We want to make an energy-returning prosthetic foot for adults of up to 80 kg with low to moderate activity. The buyer is a chain of clinics that lends feet out for three years and pays for every repair, so one foot should serve left or right, and a technician should be able to replace a worn leg connection with hand tools in ten minutes. Plan on 1,500 a year, at a build cost under 300 euros. It's worn outdoors and in the wet.

It goes inside a 290 mm foot shell with room for 260 x 60 mm, and stands no more than 170 mm high. Keep it under 500 g. In a shoe with a 10 mm heel, the leg connection should be within 2 degrees of upright before alignment. That connection is the usual male pyramid for four M8 set screws: 12 mm tall, with flats 16.2 mm apart at the neck and leaning 10 degrees, on a dome of 25 mm radius. Size, stiffness and serial number must be readable with the shell off.

In walking, at 1.2 times body weight, the heel should give 10 to 20 mm and the forefoot 15 to 35 mm. It has to pass ISO 10328 at level P4, on the heel at 15 degrees and the forefoot at 20 degrees in turn: 2,065 N proof, 4,130 N ultimate, and two million cycles at 1,230 N. Allow for 50 N m of twist from the leg. We're a small composites and machining shop. No single tool may cost more than 15,000 euros, and our mills have three axes.

---

**What the wearer's weight asks**

An 80 kg wearer puts 1.2 × 80 × 9.81 = 942 N on the foot in walking. The proof load is more than twice that, and it acts on the heel alone or the forefoot alone. The forefoot case is the harder one: the force acts about 160 mm ahead of the leg and tries to fold the foot at the ankle. The heel has a short lever, but must still give 10 mm or more.

**An ankle without a hinge**

A hinged ankle with rubber bumpers could give the travel, but its bushes and rubber wear, and the clinics pay for that. A spring running up the shin bends easily, but breaks the 170 mm height limit. I fold the spring instead. The keel runs back from the toe, turns through a C above the heel and rises forward to the leg at a slope of 35 degrees. The C has radii of 17 mm inside and 28.5 mm outside.

The heel gets its own leaf under the keel, since a foam heel packs down and needs replacing. Both leaves are symmetric about the middle plane, so one foot serves either side.

**Why carbon fibre**

Both springs are carbon fibre and epoxy laminate, taken as good for 1,080 MPa in bending. Glass fibre is cheaper, but at 40 GPa against 90 it must be about 1.3 times as thick for the same stiffness, and it is 1.2 times as dense. That adds some 150 g to about 260 g of springs and breaks the mass limit. A moulding compound such as bakelite would take the same shape, but breaks under the wearer. A spring pressed from it can only serve as a shape sample and must never be worn, so the parts list names the carbon laminate for both springs.

**A keel that thickens with the moment**

The keel grows from 2.7 mm at the toe to 11.5 mm at the foot of the C, and keeps that thickness through the C and the upper arm. At the proof load, two sections govern:

- In the arch, 78 mm ahead of the leg, it is 5.6 mm thick and 52 mm wide: 2,065 N × 75 mm / 272 mm³ = 570 MPa.
- In the C it is 11.5 mm thick and 42 mm wide: 2,065 × 184 / 926 = 410 MPa, before the tight curve adds its share.

At the ultimate load the same arch sum would pass 1,080 MPa. The bending foot shortens its own lever, however, and I estimate about 840 MPa. The bent shape has to be worked out and tested, and the arch thickened if the estimate fails.

**A heel that rolls onto the keel**

The heel leaf leaves the keel 12 mm ahead of the leg and touches the ground 59 mm behind it. If it bent about that first point, the proof load would give 2,065 × 0.97 × 71 / 100 mm³, about 1,400 MPa, and break it.

So the leaf has a wide hump of 145 mm radius, which rolls against the keel as the load grows. At proof load I expect contact near 17 mm behind the leg. The lever is then 42 mm, on a section 4.2 mm thick: about 550 MPa. The leaf is 2.7 mm thick in the arch, where it springs, and up to 4.7 mm behind the hump's crest. The heel is therefore soft at first touch and stiffens in a hard landing.

**Holding two leaves together at the forefoot**

Bolts would put holes through leaves only 4.3 and 3 mm thick, and heads under the sole. Glue alone would peel, because the loaded heel levers the leaf off the keel.

I use both epoxy and a wound band. The epoxy is 0.2 mm thick and runs from the toe to the middle of the band. The band is carbon tow, 36 mm long and 1.5 mm thick, and its rear half takes the pull before it reaches the glue's edge. Notches 2 mm deep in both leaves keep the band from creeping and hold it inside their 52 mm width. Behind it the leaves are free to slide and part.

**Simple moulds**

Each spring has one side profile across its whole width, so plain rectangular plies of 0.2 mm prepreg fill a simple mould. The upper arm takes 58 plies. The router then cuts outline, notches and bolt hole, and the edges are sanded and sealed. A mould shaped to the outline would need every ply cut to its own pattern.

**The leg connection**

A one-piece steel block would add some 160 g to an aluminium one of about 90 g, and break the mass limit. Titanium would meet the mass, but costs more to buy and to machine. So the block is anodised 7075-T73 aluminium, and the pyramid, where set screws bite, is 420 stainless hardened to 33 HRC.

A round spigot would leave the twist to friction. A square one, 15.9 mm across in a 16 mm pocket, carries it on its flats: 50,000 N mm / (4 × 4.95² × 6 / 3) gives a peak of 255 MPa, which 7075-T73 bears, as it yields at some 430. An M10 button head screw from below draws the pyramid's collar home.

A forged blank would still need its dome, pocket and seat machined, so the block is turned and milled from billet, with the 35 degree seat cut on an angle plate because the mills have three axes.

**One bolt and a lip**

Two M8 bolts side by side would leave 25 mm of the 42 mm arm; one M10 leaves 31.5 mm. A lip on the block hooks over the arm's cut end and stops it turning. The bolt sits 29 mm from that end. Under the forefoot proof load the arm pries on it with about 2,065 × 102 / 29 = 7.3 kN, against roughly 20 kN of clamping at 35 N m. A 26 mm washer spreads the clamping over the laminate.

**Keeping water out**

Cut carbon edges are sealed, which also keeps bare fibre off the aluminium. Retaining compound fills the spigot's play. The counterbore below cannot drain, so the screw's head is potted in sealant, short of the seat.

**Assembly and repair**

The leaves are glued, then wound. Pyramid, block and screw are joined on the bench, and the block is set on the arm. Bolt and washer go in from inside the C, where nearly 80 mm is free along the bolt's axis below its 17 mm head. Five labels go on last. There are no cables or hoses. A clinic changes the whole leg connection by undoing that one bolt. The two springs can only be replaced together.

**Check against the brief**

- Room in the shell: met, 252 x 54 mm in 260 x 60. The band stands 1.5 mm below the sole, and the shell must clear it.
- Height: met, 153.5 mm including the band, against 170.
- Mass: met, adding up the pieces gives about 460 g of the 500. Even springs 10 % heavier would pass.
- Upright in the shoe: met, about 1 degree back where 2 are allowed. The heel sits about 13 mm above the band's rear underside, against the shoe's 10.
- Left or right: met by symmetry.
- Markings: to be tested. Five labels on the keel's top give the room. The round ones read 29 for the size, 3 for the stiffness and 80 kg for the heaviest wearer, and the maker's label carries the serial number, all in black figures at least 4 mm high. The model still shows the labels blank: this print has yet to be drawn, and whether it lasts in the wet must be tried.
- Walking travel: to be tested. I estimate 14 to 19 mm at the heel and 20 to 24 mm at the forefoot.
- Proof load: to be tested. The sums above stay under 600 MPa, plus the curve's share in the C.
- Ultimate load: to be tested. The heel may reach 840 MPa. The keel's arch fares worst: twice its proof sum is 1,140 MPa, too much unless the lever shortens as estimated. In the C, at 10.7 mm thick, twice the proof sum would be 950 MPa, and the curve's share of about 18 % would make that 1,120, over the laminate's 1,080. So the whole C, its foot included, is 11.5 mm thick, at the price of a somewhat stiffer forefoot. Twice its proof sum is then 820 MPa, and the curve's share of about 20 % makes that 985, less than a tenth under the limit, so it too must be tested. At the bolt hole the sum is 2 × 2,065 × 130 / 694 mm³ = 770 MPa, and the hole's own stress peak has yet to be added; if that passes 1,080, the arm must be thickened there.
- Two million cycles: to be tested. The heel's arch works at an estimated 0.56 % strain against the 0.6 % I allow, and the single bolt has little margin in bending fatigue. Its stress range must be calculated before release, and a thicker bolt drawn if it's too high.
- Twist: to be tested. The spigot holds on paper; the bolted seat relies on friction and the lip, whose shares are still to be worked out.
- Pyramid: drawn to the given sizes, to be tried in the clinics' receivers.  The collar's seat is a weak spot: at the forefoot proof load about 2,065 N × 0.103 m = 210 N m crosses this joint, and how dome, screw and spigot share it has to be calculated as well as tested.
- Ten-minute repair: to be tested.
- Wet use: to be tested, above all the potted counterbore, since wet 7075 can crack under lasting tension. The block therefore has the T73 temper in place of T6: it resists such cracking, and costs some 15 % of the yield strength.
- Three-axis mills: met, with the block's seat cut on an angle plate.
- Build cost and tool limit: not costed. Rectangular plies, simple moulds, an aluminium block and bought fasteners serve them. 1,500 a year is 6 a working day: 12 hours of curing in each spring's mould, unless it takes several side by side. Such moulds, and the foot, must be priced against 15,000 and 300 euros.

design.py (build123d, millimetres) builds the pieces and their assembly, and ends with product, the parts list, where each made piece names the folder of its shop programs. Its other words: bodies: what moves as one, the first standing still; joins: how the copies of a body hold; flexible: thin and springy; order: each copy with the way it comes from, and how far; show: about six seconds of the product at work; in_place: wound, tied or threaded where it sits; limbs: a latch, tab or flap that bends as part of its piece; carries: the load of its use; yearly: how many are made in a year; spec: the ratings, loads, sizes and flows of such a product.

FILE: design.py
"""Energy-returning prosthetic foot, size 29, left or right, without its cosmetic shell.

The pieces are drawn in the foot's own frame: the pyramid stands upright on the Z axis, the toe
points to -Y, and the sole's lowest point is at z = 0. STAND then rests the foot on wrap and heel.
"""
import functools
import math

from build123d import *


BUILD_HEIGHT = 152
TOE_Y = -184
HEEL_Y = 68

# Keel from the side. A face of a spring is two tangent arcs: its lowest point, and the radii ahead and behind.
KEEL_TOP = dict(y=-131, z=7.5, toe_r=250, arch_r=420)
KEEL_UNDER = dict(y=-122, z=3.2, toe_r=270, arch_r=478)  # the keel thickens with the moment, from 2.7 at the toe to 11.5 at the foot of the C
C_OUTER_R = 28.5
C_INNER_R = 17  # about the same centre as the outer, so that the whole C is 11.5 thick
KNEE_Z = 60  # the middle of the C
ARM_SLOPE = 35
ARM_T = 11.5
SEAT_Z = 116.5  # where the upper arm's top crosses the pyramid's axis
ARM_END = 10  # the arm ends so far ahead of that crossing
SEAM_Y, SEAM_W, SEAM_H = 12, 1, 0.3  # the mould leaves a fine line of resin across the arch

# Heel plate from the side
BOND_LINE = 0.2  # epoxy under the forefoot; further back the plates are free to part and slide, and the sock keeps grit out
SOLE = dict(y=-130, z=0, toe_r=205, arch_r=570)  # the plate is 2.7 thick in the arch, which springs, and thickens through the hump to 4.7
PARTING_Y = -12  # the heel leaves the keel here
HEEL_TOP = dict(hump_r=145, fall=13, dip_r=40)  # the wide hump rolls onto the keel as the load grows; fall: the slope between hump and dip, in degrees
HEEL_UNDER = dict(hump_r=145, fall=10.5, dip_r=80)  # the dip lies a shoe's heel above the forefoot

# Both plates from above
FOOT_W = 52
ANKLE_W = 42
SHOULDER_Y = -65  # the keel narrows from here to its waist
WAIST_Y = 45
WAIST_R = 150
TOE_W, TOE_R = 48, 23  # the width is drawn on to the tip
TOE_EDGE_R = 0.3  # the toe's upper edge, as sanding leaves it
HEEL_FLARE_Y = 22  # the heel widens from here, and stands out beside the keel's waist
HEEL_W, HEEL_R = 54, 26  # the width where its round end begins
ARM_CORNER_R = 12
NOTCH_DEPTH = 2
NOTCH_R = 3.5

# Wrap
WRAP_FRONT = -144
WRAP_REAR = -108
WRAP_T = 1.5
WRAP_RIDGE = 0.4
WRAP_TURNS = 7
BOND_REAR = (WRAP_FRONT + WRAP_REAR) / 2  # the wrap's rear half takes the heel's pull before it can peel the bond

# Both springs are laid up from carbon and epoxy prepreg, alike from either face inward; where a spring thins, its middle plies end.
LAMINATE = "carbon fibre epoxy laminate"  # the only material for springs that are to be worn
PREPREG = "230 GPa carbon fibre in toughened epoxy, 200 g/m2"
PLY_T = 0.2  # 24 plies where the heel is thickest, 58 in the upper arm
TWILL_ANGLE = 45  # the weave lies on the bias, so that its ribs run along the foot
TWILL_EVERY = 4  # the face and every fourth ply under it are twill; the others are unidirectional, along the spring
CURE = dict(celsius=130, minutes=120, bar=6)
LAMINATE_MPA = 1080  # in bending: 1.2 % of strain at 90 GPa; the stack gives 81 GPa where it is thinnest and 97 in the C

# Male pyramid and dome of the four-screw modular adapter system for 30 mm tubes
PYRAMID_H = 12
HEAD_D, NECK_D = 19.6, 19.2  # the turned cone, nearly straight
HEAD_EDGE_R, NECK_R = 1, 1.2
FLATS_W = 16.2  # across the four flats for the receiver's M8 set screws, at the neck
FLAT_LEAN = 10
FLAT_R = 3  # a flat runs out with this radius at both ends: into the collar, and under the full round rim
FLAT_TOP = 8.5  # where the upper run-out begins
COLLAR_D = 22.8
COLLAR_T = 2
COLLAR_PROUD = 0.3  # within the dome's sphere, so that the receiver slides over it as it tilts
DOME_R = 25
DOME_FLAT_D = 24.4

# A square spigot sets the pyramid's flats square to the foot and carries the leg's twist; a screw from below draws the collar home.
KEY_W, KEY_R = 16, 3  # the pocket in the adapter
KEY_PLAY = 0.1  # comes off the spigot
KEY_L, KEY_END_GAP = 7, 0.5  # the pocket's floor carries the screw's pull, and is half its diameter thick
KEY_ROOT_R = 0.5

# Button head screw ISO 7380 M10 x 14
SCREW_D, SCREW_PITCH, SCREW_L = 10, 1.5, 14
SCREW_HEAD_D, SCREW_HEAD, SCREW_RIM, SCREW_CROWN_D = 17.5, 5.5, 0.8, 8
SCREW_SOCKET, SCREW_SOCKET_DEPTH = 6, 3.3
SCREW_SEAT_Z = 125.5  # the head then clears the keel by 0.5
SCREW_HOLE, SCREW_BORE = 11, 20
SCREW_BORE_R = 1  # the counterbore's root is in tension
SCREW_TAPPED, SCREW_DRILLED = 10.8, 13.1  # the screw ends in the collar, and the head stays solid between the set screws

# Adapter
ADAPTER_D = 41
TAIL_R, TAIL_Y, TAIL_TOP = 16, 16.5, 131  # long enough to close over the bolt's hole
TAIL_BLEND = 8  # a cutter leaves no sharp crease between round and tail
LIP_DEPTH = 10
RECESS_D = 23  # 0.2 clear of the collar
LEAD_IN = 0.3

# Hexagon bolt DIN 933 M10 x 30, and its load washer
BOLT_D, BOLT_PITCH, BOLT_L = 10, 1.5, 30
BOLT_AF, BOLT_HEAD = 17, 6.4
BOLT_FACE = 0.5  # the round bearing face under the head
BOLT_DISH_D, BOLT_DISH = 9, 0.3  # the shallow hollow in the head
BOLT_TIP = 0.9  # chamfer, down to the thread's root
BOLT_FROM_END = 29
BOLT_TURN = 23
BOLT_HOLE = 10.5
BOLT_TAPPED, BOLT_DRILLED = 18.5, 21  # blind
WASHER_D, WASHER_T = 26, 3
EDGE = 0.5
DRILL_ANGLE = 140

# Self-adhesive labels, without their print
LABEL_T = 0.2
LABEL_W = 15
MAKER_LABEL = dict(x=-9.5, y=-42.5, length=53)
PATENT_LABEL = dict(x=12, y=-41, length=46)
DOT_D = 12.5
DOT_Y = -97
DOT_PITCH = 17.5

# Where the springs are taken to bend, and the wearer of stiffness category 3
ANKLE_FLEX_Y = 55
HEEL_FLEX_Y = 10
WEARER_KG = 80
WALKING_PEAK = 1.2  # times body weight
PROOF_N, ULTIMATE_N = 2065, 4130  # ISO 10328 level P4, on the heel alone and on the forefoot alone
HEEL_STRIKE, PUSH_OFF = 15, 20  # the test platform's slope under each, in degrees
FOREFOOT_LOAD_Y = -160  # where the bent forefoot lies on the platform

SLOPE = math.radians(ARM_SLOPE)
COLLAR_TOP = BUILD_HEIGHT - PYRAMID_H
DOME_TOP = COLLAR_TOP - COLLAR_PROUD
RECESS_FLOOR = COLLAR_TOP - COLLAR_T
KEY_END = -COLLAR_T - KEY_L
POCKET_DEPTH = KEY_L + KEY_END_GAP
DOME_CENTRE = DOME_TOP - math.sqrt(DOME_R**2 - (DOME_FLAT_D / 2) ** 2)
DOME_RIM = DOME_CENTRE + math.sqrt(DOME_R**2 - (ADAPTER_D / 2) ** 2)
PLATE_TOP = dict(y=KEEL_UNDER["y"], z=KEEL_UNDER["z"] - BOND_LINE, toe_r=KEEL_UNDER["toe_r"] + BOND_LINE, arch_r=KEEL_UNDER["arch_r"] + BOND_LINE)
# The top of the upper arm: its origin is the middle of the arm's end, and its Y runs down the arm.
SEAT = Plane(origin=(0, -ARM_END * math.cos(SLOPE), SEAT_Z + ARM_END * math.sin(SLOPE)), x_dir=(1, 0, 0), z_dir=(0, math.sin(SLOPE), math.cos(SLOPE)))
ON_BASE = (Align.CENTER, Align.CENTER, Align.MIN)


def on(face, y):
    """The point (y, z) of a spring's face."""
    r = face["toe_r"] if y < face["y"] else face["arch_r"]
    return y, face["z"] + r - math.sqrt(r**2 - (y - face["y"]) ** 2)


def rise(face, y):
    """That face's slope at y, in degrees."""
    return math.degrees(math.asin((y - face["y"]) / (face["toe_r"] if y < face["y"] else face["arch_r"])))


def on_arm(along, below=0):
    """The point (y, z) so far down the upper arm from its end, and so far under its top."""
    p = SEAT.from_local_coords((0, along, -below))
    return p.Y, p.Z


def corner(face, below):
    """The y at which a face of the lower arm, drawn on, meets a face of the upper arm."""
    y, z = on_arm(0, below)
    dy, dz = y - face["y"], z - face["z"] - face["arch_r"]
    b = dy * math.cos(SLOPE) - dz * math.sin(SLOPE)
    return on_arm(math.sqrt(b**2 - dy**2 - dz**2 + face["arch_r"] ** 2) - b, below)[0]


def turned(start, slope, radius, to):
    """The end of an arc that leaves start at one slope and turns to another."""
    r, a, b = math.copysign(radius, to - slope), math.radians(slope), math.radians(to)
    return start[0] + r * (math.sin(b) - math.sin(a)), start[1] - r * (math.cos(b) - math.cos(a))


def heel_wave(face, wave, end):
    """A face of the free heel: where it starts, where hump and dip meet, and where it ends."""
    start = on(face, PARTING_Y)
    middle = turned(start, rise(face, PARTING_Y), wave["hump_r"], -wave["fall"])
    tip_slope = math.degrees(math.asin((end - middle[0]) / wave["dip_r"] - math.sin(math.radians(wave["fall"]))))
    return start, middle, turned(middle, -wave["fall"], wave["dip_r"], tip_slope)


def face_arcs(face, front, rear):
    low = on(face, min(face["y"], rear))
    toe = RadiusArc(on(face, front), low, -face["toe_r"])
    return [toe, RadiusArc(low, on(face, rear), -face["arch_r"])] if rear > face["y"] else [toe]


def keel_profile(extra=0):
    """The keel from the side, drawn on by extra at both ends."""
    toe, outer, inner = TOE_Y - extra, corner(KEEL_UNDER, 0), corner(KEEL_TOP, ARM_T)
    with BuildSketch() as profile:
        with BuildLine():
            add(face_arcs(KEEL_UNDER, toe, outer))
            Polyline(on(KEEL_UNDER, outer), on_arm(-extra), on_arm(-extra, ARM_T), on(KEEL_TOP, inner))
            add(face_arcs(KEEL_TOP, toe, inner))
            Line(on(KEEL_TOP, toe), on(KEEL_UNDER, toe))
        make_face()
        fillet(profile.vertices().sort_by_distance(on(KEEL_TOP, inner))[0], C_INNER_R)
        fillet(profile.vertices().sort_by_distance(on(KEEL_UNDER, outer))[0], C_OUTER_R)
        with Locations(Pos(*on(KEEL_TOP, SEAM_Y)) * Rot(0, 0, rise(KEEL_TOP, SEAM_Y))):
            Polygon((-SEAM_W, -SEAM_H), (SEAM_W, -SEAM_H), (0, SEAM_H), align=None)
    return Plane.YZ * profile.sketch


def heel_profile(extra=0):
    """The heel plate from the side, drawn on by extra at both ends."""
    toe, tips = TOE_Y - extra, []
    with BuildSketch() as profile:
        with BuildLine():
            for face, wave in ((PLATE_TOP, HEEL_TOP), (SOLE, HEEL_UNDER)):
                start, middle, tip = heel_wave(face, wave, HEEL_Y + extra)
                add(face_arcs(face, toe, PARTING_Y))
                RadiusArc(start, middle, wave["hump_r"])
                RadiusArc(middle, tip, -wave["dip_r"])
                tips.append(tip)
            Line(*tips)
            Line(on(PLATE_TOP, toe), on(SOLE, toe))
        make_face()
    return Plane.YZ * profile.sketch


def notches():
    """The two notches that hold the wrap flush with the edges and keep it from creeping."""
    with BuildSketch() as cut:
        with Locations((0, (WRAP_FRONT + WRAP_REAR) / 2)):
            with GridLocations(FOOT_W + 4 * NOTCH_R - 2 * NOTCH_DEPTH, 0, 2, 1):
                RectangleRounded(4 * NOTCH_R, WRAP_REAR - WRAP_FRONT, NOTCH_R)
    return cut.sketch


def keel_outline(notched=True):
    """The keel's lower arm from above."""
    shoulder = (FOOT_W / 2, SHOULDER_Y)
    with BuildSketch() as plan:
        with BuildLine():
            Polyline((0, TOE_Y), (TOE_W / 2, TOE_Y), (FOOT_W / 2, WRAP_FRONT), shoulder)
            TangentArc(shoulder, (ANKLE_W / 2, WAIST_Y), tangent=(0, 1))
            Polyline((ANKLE_W / 2, WAIST_Y), (ANKLE_W / 2, HEEL_Y), (0, HEEL_Y))
            mirror(about=Plane.YZ)
        make_face()
        fillet(plan.vertices().group_by(Axis.Y)[0].filter_by(lambda v: abs(v.X) > 1), TOE_R)
        fillet(plan.vertices().filter_by_position(Axis.Y, WAIST_Y - 1, WAIST_Y + 1), WAIST_R)
        if notched:
            add(notches(), mode=Mode.SUBTRACT)
    return plan.sketch


def heel_outline(notched=True):
    """The heel plate from above."""
    with BuildSketch() as plan:
        flare = (HEEL_W - FOOT_W) / 2 / (HEEL_Y - HEEL_R - HEEL_FLARE_Y)
        side = [(TOE_W / 2, TOE_Y), (FOOT_W / 2, WRAP_FRONT), (FOOT_W / 2, HEEL_FLARE_Y), (HEEL_W / 2 + flare * HEEL_R, HEEL_Y)]
        Polygon(*side, *[(-x, y) for x, y in reversed(side)], align=None)
        fillet(plan.vertices().group_by(Axis.Y)[0], TOE_R)
        fillet(plan.vertices().group_by(Axis.Y)[-1], HEEL_R)
        fillet(plan.vertices().filter_by_position(Axis.Y, HEEL_FLARE_Y - 1, HEEL_FLARE_Y + 1), WAIST_R)
        if notched:
            add(notches(), mode=Mode.SUBTRACT)
    return plan.sketch


@functools.cache
def make_keel():
    with BuildPart() as trim:
        extrude(keel_outline(), amount=KNEE_Z, dir=(0, 0, 1))
        with Locations((0, 0, KNEE_Z)):
            Box(ANKLE_W, 2 * HEEL_Y, BUILD_HEIGHT - KNEE_Z, align=ON_BASE)
    with BuildPart() as keel:
        extrude(keel_profile(), amount=FOOT_W, both=True)
        add(trim.part, mode=Mode.INTERSECT)
        fillet(keel.edges().filter_by(Axis((0, 0, 0), SEAT.z_dir)), ARM_CORNER_R)
        with Locations(SEAT * Pos(0, BOLT_FROM_END)):
            Hole(BOLT_HOLE / 2, ARM_T + 1)
        toe = keel.faces().sort_by_distance((0, *on(KEEL_TOP, WRAP_FRONT)))[0]
        fillet(toe.edges().filter_by(lambda e: (e @ 0.5).Y < WRAP_FRONT), TOE_EDGE_R)
    return keel.part


@functools.cache
def make_heel_plate():
    with BuildPart() as plate:
        extrude(heel_profile(), amount=FOOT_W, both=True)
        extrude(heel_outline(), amount=BUILD_HEIGHT, both=True, mode=Mode.INTERSECT)
    return plate.part


def forefoot(upper, lower, rear):
    """What lies between two faces, from the toe back to rear."""
    with BuildPart() as layer:
        with BuildSketch(Plane.YZ):
            with BuildLine():
                for face in (upper, lower):
                    add(face_arcs(face, TOE_Y, rear))
                for y in (TOE_Y, rear):
                    Line(on(upper, y), on(lower, y))
            make_face()
        extrude(amount=FOOT_W, both=True)
        extrude(heel_outline(), amount=BUILD_HEIGHT, both=True, mode=Mode.INTERSECT)
    return layer.part


def make_bond_layer():
    return forefoot(KEEL_UNDER, PLATE_TOP, BOND_REAR)


def make_wrap():
    """Bands of wet tow, wound side by side round both plates."""
    pitch = (WRAP_REAR - WRAP_FRONT) / WRAP_TURNS
    with BuildPart() as wrap:
        for turn in range(WRAP_TURNS):
            for step, t in enumerate((WRAP_T - WRAP_RIDGE, WRAP_T, WRAP_T - WRAP_RIDGE)):
                y = WRAP_FRONT + (turn + step / 2) * pitch
                top, bottom = on(KEEL_TOP, y)[1], on(SOLE, y)[1]
                with BuildSketch(Plane.XZ.offset(-y)):
                    with Locations((0, (top + bottom) / 2)):
                        RectangleRounded(FOOT_W - 2 * NOTCH_DEPTH + 2 * t, top - bottom + 2 * t, t + EDGE)
            loft()
        add(forefoot(KEEL_TOP, SOLE, WRAP_REAR), mode=Mode.SUBTRACT)
    return wrap.part


def blind_thread(d, pitch, tapped, drilled):
    """Half the section of a blind tapped hole as (radius, z), from its mouth at z = 0 down to the drill's point."""
    core = (d - pitch) / 2
    point = core / math.tan(math.radians(DRILL_ANGLE / 2))
    with BuildSketch() as half:
        Polygon((0, 0), (0, -drilled - point), (core, -drilled), (core, -tapped), (d / 2, -tapped), (d / 2, 0), align=None)
    return half.sketch


def key_outline(play=0):
    with BuildSketch() as square:
        RectangleRounded(KEY_W - play, KEY_W - play, KEY_R)
    return square.sketch


def adapter_outline():
    """The adapter from above: the round under the dome, and a narrower tail for the bolt."""
    with BuildSketch() as plan:
        Circle(ADAPTER_D / 2)
        with Locations(Pos(0, TAIL_Y) * Rot(0, 0, -90)):
            Circle(TAIL_R)
        split(bisect_by=Plane.YZ, keep=Keep.BOTTOM)
        fillet(plan.vertices().sort_by(Axis.X)[0], TAIL_BLEND)
        mirror(about=Plane.YZ)
    return plan.sketch


@functools.cache
def make_adapter():
    far = 2 * ADAPTER_D
    with BuildPart() as adapter:
        extrude(Plane.XY.offset(TAIL_TOP) * adapter_outline(), amount=ADAPTER_D, dir=(0, 0, -1))
        with BuildSketch(Plane.XZ):
            with BuildLine():
                Polyline((DOME_FLAT_D / 2, DOME_TOP), (0, DOME_TOP), (0, TAIL_TOP), (ADAPTER_D / 2, TAIL_TOP), (ADAPTER_D / 2, DOME_RIM))
                RadiusArc((DOME_FLAT_D / 2, DOME_TOP), (ADAPTER_D / 2, DOME_RIM), DOME_R)
            make_face()
        revolve(axis=Axis.Z)
        # The seat for the keel, and the lip over its end
        with BuildSketch(Plane.YZ):
            Polygon(on_arm(-far, LIP_DEPTH), on_arm(-far, far), on_arm(far, far), on_arm(far), on_arm(0), on_arm(0, LIP_DEPTH), align=None)
        extrude(amount=ADAPTER_D, both=True, mode=Mode.SUBTRACT)
        # Recess for the pyramid's collar, and square pocket for its spigot
        with Locations((0, 0, DOME_TOP)):
            CounterBoreHole(SCREW_HOLE / 2, RECESS_D / 2, DOME_TOP - RECESS_FLOOR)
        chamfer(adapter.faces().sort_by(Axis.Z)[-1].inner_wires()[0].edges(), LEAD_IN)
        extrude(Plane.XY.offset(RECESS_FLOOR) * key_outline(), amount=-POCKET_DEPTH, mode=Mode.SUBTRACT)
        chamfer(adapter.faces().filter_by(Plane.XY).sort_by(Axis.Z)[-2].inner_wires()[0].edges(), KEY_ROOT_R)
        # Counterbore for the pyramid's screw, which the keel covers
        with Locations((0, 0, SCREW_SEAT_Z)):
            Cylinder(SCREW_BORE / 2, ADAPTER_D, align=(Align.CENTER, Align.CENTER, Align.MAX), mode=Mode.SUBTRACT)
        fillet(adapter.faces().filter_by(Plane.XY).sort_by(Axis.Z)[0].outer_wire().edges(), SCREW_BORE_R)
        # Blind M10 thread for the bolt
        mouth = SEAT.location * Pos(0, BOLT_FROM_END) * Rot(180, 0, 0)
        revolve(mouth * (Plane.XZ * blind_thread(BOLT_D, BOLT_PITCH, BOLT_TAPPED, BOLT_DRILLED)), axis=Axis(mouth), mode=Mode.SUBTRACT)
    return adapter.part


def pyramid_section():
    """Half of the turned pyramid as (radius, z), with z = 0 on top of the collar."""
    with BuildSketch() as half:
        Polygon((0, -COLLAR_T), (COLLAR_D / 2 - LEAD_IN, -COLLAR_T), (COLLAR_D / 2, LEAD_IN - COLLAR_T), (COLLAR_D / 2, 0),
                (NECK_D / 2, 0), (HEAD_D / 2, PYRAMID_H), (0, PYRAMID_H), align=None)
        fillet(half.vertices().sort_by_distance((NECK_D / 2, 0))[0], NECK_R)
        fillet(half.vertices().sort_by_distance((HEAD_D / 2, PYRAMID_H))[0], HEAD_EDGE_R)
    return half.sketch


def pyramid_flat_cut():
    """What the cutter takes away to leave one D-shaped flat with its two run-outs."""
    lean = math.radians(FLAT_LEAN)
    over = FLAT_TOP + FLAT_R * (1 - math.sin(lean))
    root = FLATS_W / 2 + FLAT_R * (1 - math.tan(lean) - 1 / math.cos(lean))
    with BuildSketch() as cut:
        Polygon((root, 0), (COLLAR_D, 0), (COLLAR_D, over), (root + over * math.tan(lean), over), align=None)
        fillet(cut.vertices().sort_by(Axis.X)[:2], FLAT_R)
    return cut.sketch


@functools.cache
def make_pyramid():
    with BuildPart() as pyramid:
        revolve(Plane.XZ * pyramid_section(), axis=Axis.Z)
        for side in range(4):
            extrude(Rot(0, 0, 90 * side) * (Plane.XZ * pyramid_flat_cut()), amount=COLLAR_D, both=True, mode=Mode.SUBTRACT)
        # Square spigot, with a radius at its root and a blind M10 thread
        extrude(Plane.XY.offset(KEY_END) * key_outline(KEY_PLAY), amount=KEY_L)
        end, under_collar = pyramid.faces().filter_by(Plane.XY).sort_by(Axis.Z)[:2]
        fillet(under_collar.inner_wires()[0].edges(), KEY_ROOT_R)
        chamfer(end.edges(), EDGE)
        mouth = Pos(0, 0, KEY_END) * Rot(180, 0, 0)
        revolve(mouth * (Plane.XZ * blind_thread(SCREW_D, SCREW_PITCH, SCREW_TAPPED, SCREW_DRILLED)), axis=Axis.Z, mode=Mode.SUBTRACT)
    return pyramid.part


def make_pyramid_screw():
    rim, crown = (SCREW_HEAD_D / 2, SCREW_RIM), (SCREW_CROWN_D / 2, SCREW_HEAD)
    with BuildPart() as screw:
        with BuildSketch(Plane.XZ):
            with BuildLine():
                Polyline(crown, (0, SCREW_HEAD), (0, -SCREW_L), (SCREW_D / 2 - BOLT_TIP, -SCREW_L), (SCREW_D / 2, BOLT_TIP - SCREW_L), (SCREW_D / 2, 0), (SCREW_HEAD_D / 2, 0), rim)
                RadiusArc(crown, rim, SCREW_D)
            make_face()
        revolve(axis=Axis.Z)
        with BuildSketch(Plane.XY.offset(SCREW_HEAD)):
            RegularPolygon(SCREW_SOCKET / 2, 6, major_radius=False)
        extrude(amount=-SCREW_SOCKET_DEPTH, mode=Mode.SUBTRACT)
    return screw.part


def make_load_washer():
    with BuildPart() as washer:
        Cylinder(WASHER_D / 2, WASHER_T, align=ON_BASE)
        chamfer(washer.edges().filter_by(GeomType.CIRCLE).sort_by(Axis.Z)[-1], EDGE)
        with Locations((0, 0, WASHER_T)):
            CounterSinkHole(BOLT_HOLE / 2, BOLT_HOLE / 2 + EDGE, counter_sink_angle=90)
    return washer.part


def make_bolt():
    corners = BOLT_AF / 2 / math.cos(math.radians(30))
    face, rim = BOLT_AF / 2 - EDGE, corners + EDGE
    drop = (rim - face) * math.tan(math.radians(30))
    with BuildPart() as bolt:
        with BuildSketch(Plane.XZ):
            Polygon((0, -BOLT_L), (BOLT_D / 2 - BOLT_TIP, -BOLT_L), (BOLT_D / 2, BOLT_TIP - BOLT_L), (BOLT_D / 2, 0), (face, 0), (face, BOLT_FACE), (rim, BOLT_FACE),
                    (rim, BOLT_HEAD - drop), (face, BOLT_HEAD), (BOLT_DISH_D / 2, BOLT_HEAD), (BOLT_DISH_D / 2 - BOLT_DISH, BOLT_HEAD - BOLT_DISH), (0, BOLT_HEAD - BOLT_DISH), align=None)
        revolve(axis=Axis.Z)
        with BuildSketch():
            RegularPolygon(corners, 6)
        extrude(amount=BOLT_L, both=True, mode=Mode.INTERSECT)
    return bolt.part


def oblong_label(length):
    """A label as it lies on the keel's arch."""
    r = KEEL_TOP["arch_r"]
    half = math.degrees(length / 2 / r)
    with BuildPart() as label:
        with BuildSketch(Plane.YZ):
            with BuildLine():
                under = CenterArc((0, r), r, -90 - half, 2 * half)
                top = CenterArc((0, r), r - LABEL_T, -90 - half, 2 * half)
                Line(under @ 0, top @ 0)
                Line(under @ 1, top @ 1)
            make_face()
        extrude(amount=LABEL_W / 2, both=True)
    return label.part


def make_maker_label():
    return oblong_label(MAKER_LABEL["length"])


def make_patent_label():
    return oblong_label(PATENT_LABEL["length"])


def make_round_label():
    with BuildPart() as label:
        Cylinder(DOT_D / 2, LABEL_T, align=ON_BASE)
    return label.part


def on_keel(x, y):
    return Pos(x, *on(KEEL_TOP, y)) * Rot(rise(KEEL_TOP, y), 0, 0)


def standing():
    """Without a shoe the foot leans back, until it rests on the wrap's last ridge and the heel's dip."""
    y, z = on(SOLE, WRAP_REAR - (WRAP_REAR - WRAP_FRONT) / WRAP_TURNS / 2)
    r = HEEL_UNDER["dip_r"]
    dy, dz = HEEL_DIP[0] - y, HEEL_DIP[1] + r - z + WRAP_T
    lean = math.atan2(dz, dy) - math.asin(r / math.hypot(dy, dz))
    return Pos(0, y) * Rot(-math.degrees(lean), 0, 0) * Pos(0, -y, WRAP_T - z)


HEEL_DIP = turned(heel_wave(SOLE, HEEL_UNDER, HEEL_Y)[1], -HEEL_UNDER["fall"], HEEL_UNDER["dip_r"], 0)
STAND = standing()
UNDER_ARM = SEAT.location * Pos(0, BOLT_FROM_END, -ARM_T) * Rot(180, 0, 0)


def at(y, z):
    """A point of the foot's middle plane, as the foot stands."""
    return list((STAND * Pos(0, y, z)).position)


def way(y, z):
    return [a - b for a, b in zip(at(y, z), at(0, 0))]


if __name__ == "__main__":
    dot = make_round_label()
    assembly = Compound(children=[
        STAND * make_heel_plate(),  # Heel plate-1
        STAND * make_bond_layer(),  # Bond layer-1
        STAND * make_keel(),  # Keel-1
        STAND * make_wrap(),  # Wrap-1
        STAND * make_adapter(),  # Adapter-1
        STAND * Pos(0, 0, COLLAR_TOP) * make_pyramid(),  # Pyramid-1
        STAND * Pos(0, 0, SCREW_SEAT_Z) * Rot(180, 0, 0) * make_pyramid_screw(),  # Pyramid screw-1
        STAND * UNDER_ARM * make_load_washer(),  # Load washer-1
        STAND * UNDER_ARM * Pos(0, 0, WASHER_T) * Rot(0, 0, BOLT_TURN) * make_bolt(),  # Bolt-1
        STAND * on_keel(MAKER_LABEL["x"], MAKER_LABEL["y"]) * make_maker_label(),  # Maker label-1
        STAND * on_keel(PATENT_LABEL["x"], PATENT_LABEL["y"]) * make_patent_label(),  # Patent label-1
        *[STAND * on_keel(k * DOT_PITCH, DOT_Y) * dot for k in (-1, 0, 1)],  # Round label
    ])

HARD_STAINLESS = "stainless steel 420"
HRC = 33  # tough, and yields at about 800 MPa
ANKLE = ["Adapter-1", "Pyramid-1", "Pyramid screw-1", "Load washer-1", "Bolt-1"]
OBLONGS = ["Maker label-1", "Patent label-1"]
DOTS = ["Round label-1", "Round label-2", "Round label-3"]
SQUARE_TO_ARM = way(math.sin(SLOPE), math.cos(SLOPE))


def proof_load(point, slope):
    """The test platform's push on a point of the sole; a positive slope lifts the toe."""
    return {"on": "Heel plate-1", "newtons": PROOF_N, "way": way(math.sin(math.radians(slope)), math.cos(math.radians(slope))), "at": at(*point)}


product = {
    "name": "Carbon fibre prosthetic foot, size 29",
    "yearly": 1500,
    "pieces": {
        "Keel": {"folder": "keel", "material": LAMINATE, "finish": "black plastic"},
        "Heel plate": {"folder": "heel_plate", "material": LAMINATE, "finish": "black plastic"},
        "Bond layer": {"bought": "toughened two-part epoxy resin adhesive", "material": "resin", "finish": "black plastic", "grams": 1},
        "Wrap": {"bought": "carbon fibre tow 12K, wet with epoxy", "material": "carbon fibre", "finish": "black plastic", "grams": 9, "flexible": True},  # limp only while it is wound, rigid once cured
        "Adapter": {"folder": "adapter", "material": "aluminium 7075-T73", "finish": "black anodised", "threads": [
            {"male": False, "d": BOLT_D, "pitch": BOLT_PITCH, "from": [0, *on_arm(BOLT_FROM_END)], "to": [0, *on_arm(BOLT_FROM_END, -BOLT_TAPPED)]}]},
        "Pyramid": {"folder": "pyramid", "material": HARD_STAINLESS, "finish": "polished stainless steel", "threads": [
            {"male": False, "d": SCREW_D, "pitch": SCREW_PITCH, "from": [0, 0, KEY_END], "to": [0, 0, KEY_END + SCREW_TAPPED]}]},
        "Pyramid screw": {"bought": f"ISO7380 M{SCREW_D}x{SCREW_L}", "material": "stainless steel 316", "finish": "stainless steel"},  # class A4-80
        "Load washer": {"folder": "load_washer", "material": HARD_STAINLESS, "finish": "polished stainless steel"},
        "Bolt": {"bought": "hexagon bolt DIN 933 M10x30 A4-80", "material": "stainless steel 316", "finish": "polished stainless steel", "threads": [
            {"male": True, "d": BOLT_D, "pitch": BOLT_PITCH, "from": [0, 0, 0], "to": [0, 0, -BOLT_L]}]},
        "Maker label": {"folder": "maker_label", "material": "PET", "finish": "white plastic", "flexible": True},
        "Patent label": {"folder": "patent_label", "material": "PET", "finish": "white plastic", "flexible": True},
        "Round label": {"folder": "round_label", "material": "PET", "finish": "white plastic", "flexible": True},
    },
    "bodies": {"foot": ["Heel plate-1", "Keel-1"]},
    "joins": [
        ["Bond layer-1", "Heel plate-1", "glue"],
        ["Bond layer-1", "Keel-1", "glue"],
        ["Wrap-1", "Keel-1", "glue"],
        ["Wrap-1", "Heel plate-1", "glue"],
        ["Pyramid-1", "Adapter-1", "glue"],  # retaining compound fills the spigot's play and keeps water out
        # Once tight, the screw's head is potted in polyurethane sealant, short of the seat, so that no water stands in the counterbore
        ["Pyramid screw-1", "Pyramid-1", "glue"],  # thread locker, tightened to 35 N m: 20 kN, of which the receiver's set screws take back 8
        ["Bolt-1", "Adapter-1", "glue"],  # thread locker, tightened to 35 N m
        *[[label, "Keel-1", "glue"] for label in OBLONGS + DOTS],
    ],
    # The foot has no hinge, drive or cable: the wearer's weight bends the two springs, and they spring back.
    # The forefoot gives 39 to 47 N/mm in walking; the bare heel gives 49 to 65 N/mm, and stiffens as it rolls onto the keel.
    "limbs": [
        {"name": "ankle", "of": "Keel-1", "box": [[-FOOT_W, -ADAPTER_D, KNEE_Z], [FOOT_W, HEEL_Y, BUILD_HEIGHT]],
         "at": at(ANKLE_FLEX_Y, KNEE_Z), "axis": [1, 0, 0], "range": [-4, 10], "with": ANKLE},  # 10 degrees are 40 mm at the toe
        {"name": "heel", "of": "Heel plate-1", "box": [[-FOOT_W, HEEL_FLEX_Y, 0], [FOOT_W, HEEL_Y + 1, KNEE_Z]],
         "at": at(*on(SOLE, HEEL_FLEX_Y)), "axis": [1, 0, 0], "range": [0, 15]},  # 15 degrees are 15 mm at the tip, in a hard landing
    ],
    "order": [
        {"put": ["Heel plate-1"]},
        {"put": ["Bond layer-1"], "in_place": "poured"},  # spread with a blade, and cured after the keel is laid on
        {"put": ["Keel-1"], "from": way(0, 1), "travel": 30},
        {"put": ["Wrap-1"], "in_place": "wound"},
        {"group": "ankle block", "steps": [
            {"put": ["Adapter-1"]},
            {"put": ["Pyramid-1"], "from": way(0, 1), "travel": 20},
            {"put": ["Pyramid screw-1"], "from": way(0, -1), "travel": 40}]},
        {"put": ["@ankle block"], "from": SQUARE_TO_ARM, "travel": 30},
        {"group": "bolt with washer", "steps": [
            {"put": ["Bolt-1"]},
            {"put": ["Load washer-1"], "from": SQUARE_TO_ARM, "travel": BOLT_L + 2}]},
        {"put": ["@bolt with washer"], "from": [-v for v in SQUARE_TO_ARM], "travel": BOLT_L + 2},
        {"put": OBLONGS + DOTS, "from": way(0, 1), "travel": 10},
    ],
    "show": 2 * [
        {"move": {"heel": 15, "ankle": -4}, "seconds": 0.8},  # heel strike
        {"move": {"heel": 0, "ankle": 2}, "seconds": 0.7},  # midstance: the heel gives its energy back
        {"move": {"ankle": 10}, "seconds": 1},  # the body rolls over the forefoot and loads the keel
        {"move": {"ankle": 0}, "seconds": 0.5},  # push-off
    ],
    "carries": [{"on": ["Pyramid-1"], "newtons": round(WALKING_PEAK * 9.81 * WEARER_KG)}],
    "spec": {"grams": 460, "use": "worn, outdoor, wet", "size": [HEEL_Y - TOE_Y, HEEL_W, None], "loads": [
        {"on": "Pyramid-1", "newtons": PROOF_N, "way": [0, 0, -1], "at": at(0, BUILD_HEIGHT)},
        proof_load(HEEL_DIP, -HEEL_STRIKE),
        proof_load(on(SOLE, FOREFOOT_LOAD_Y), PUSH_OFF)]},
}
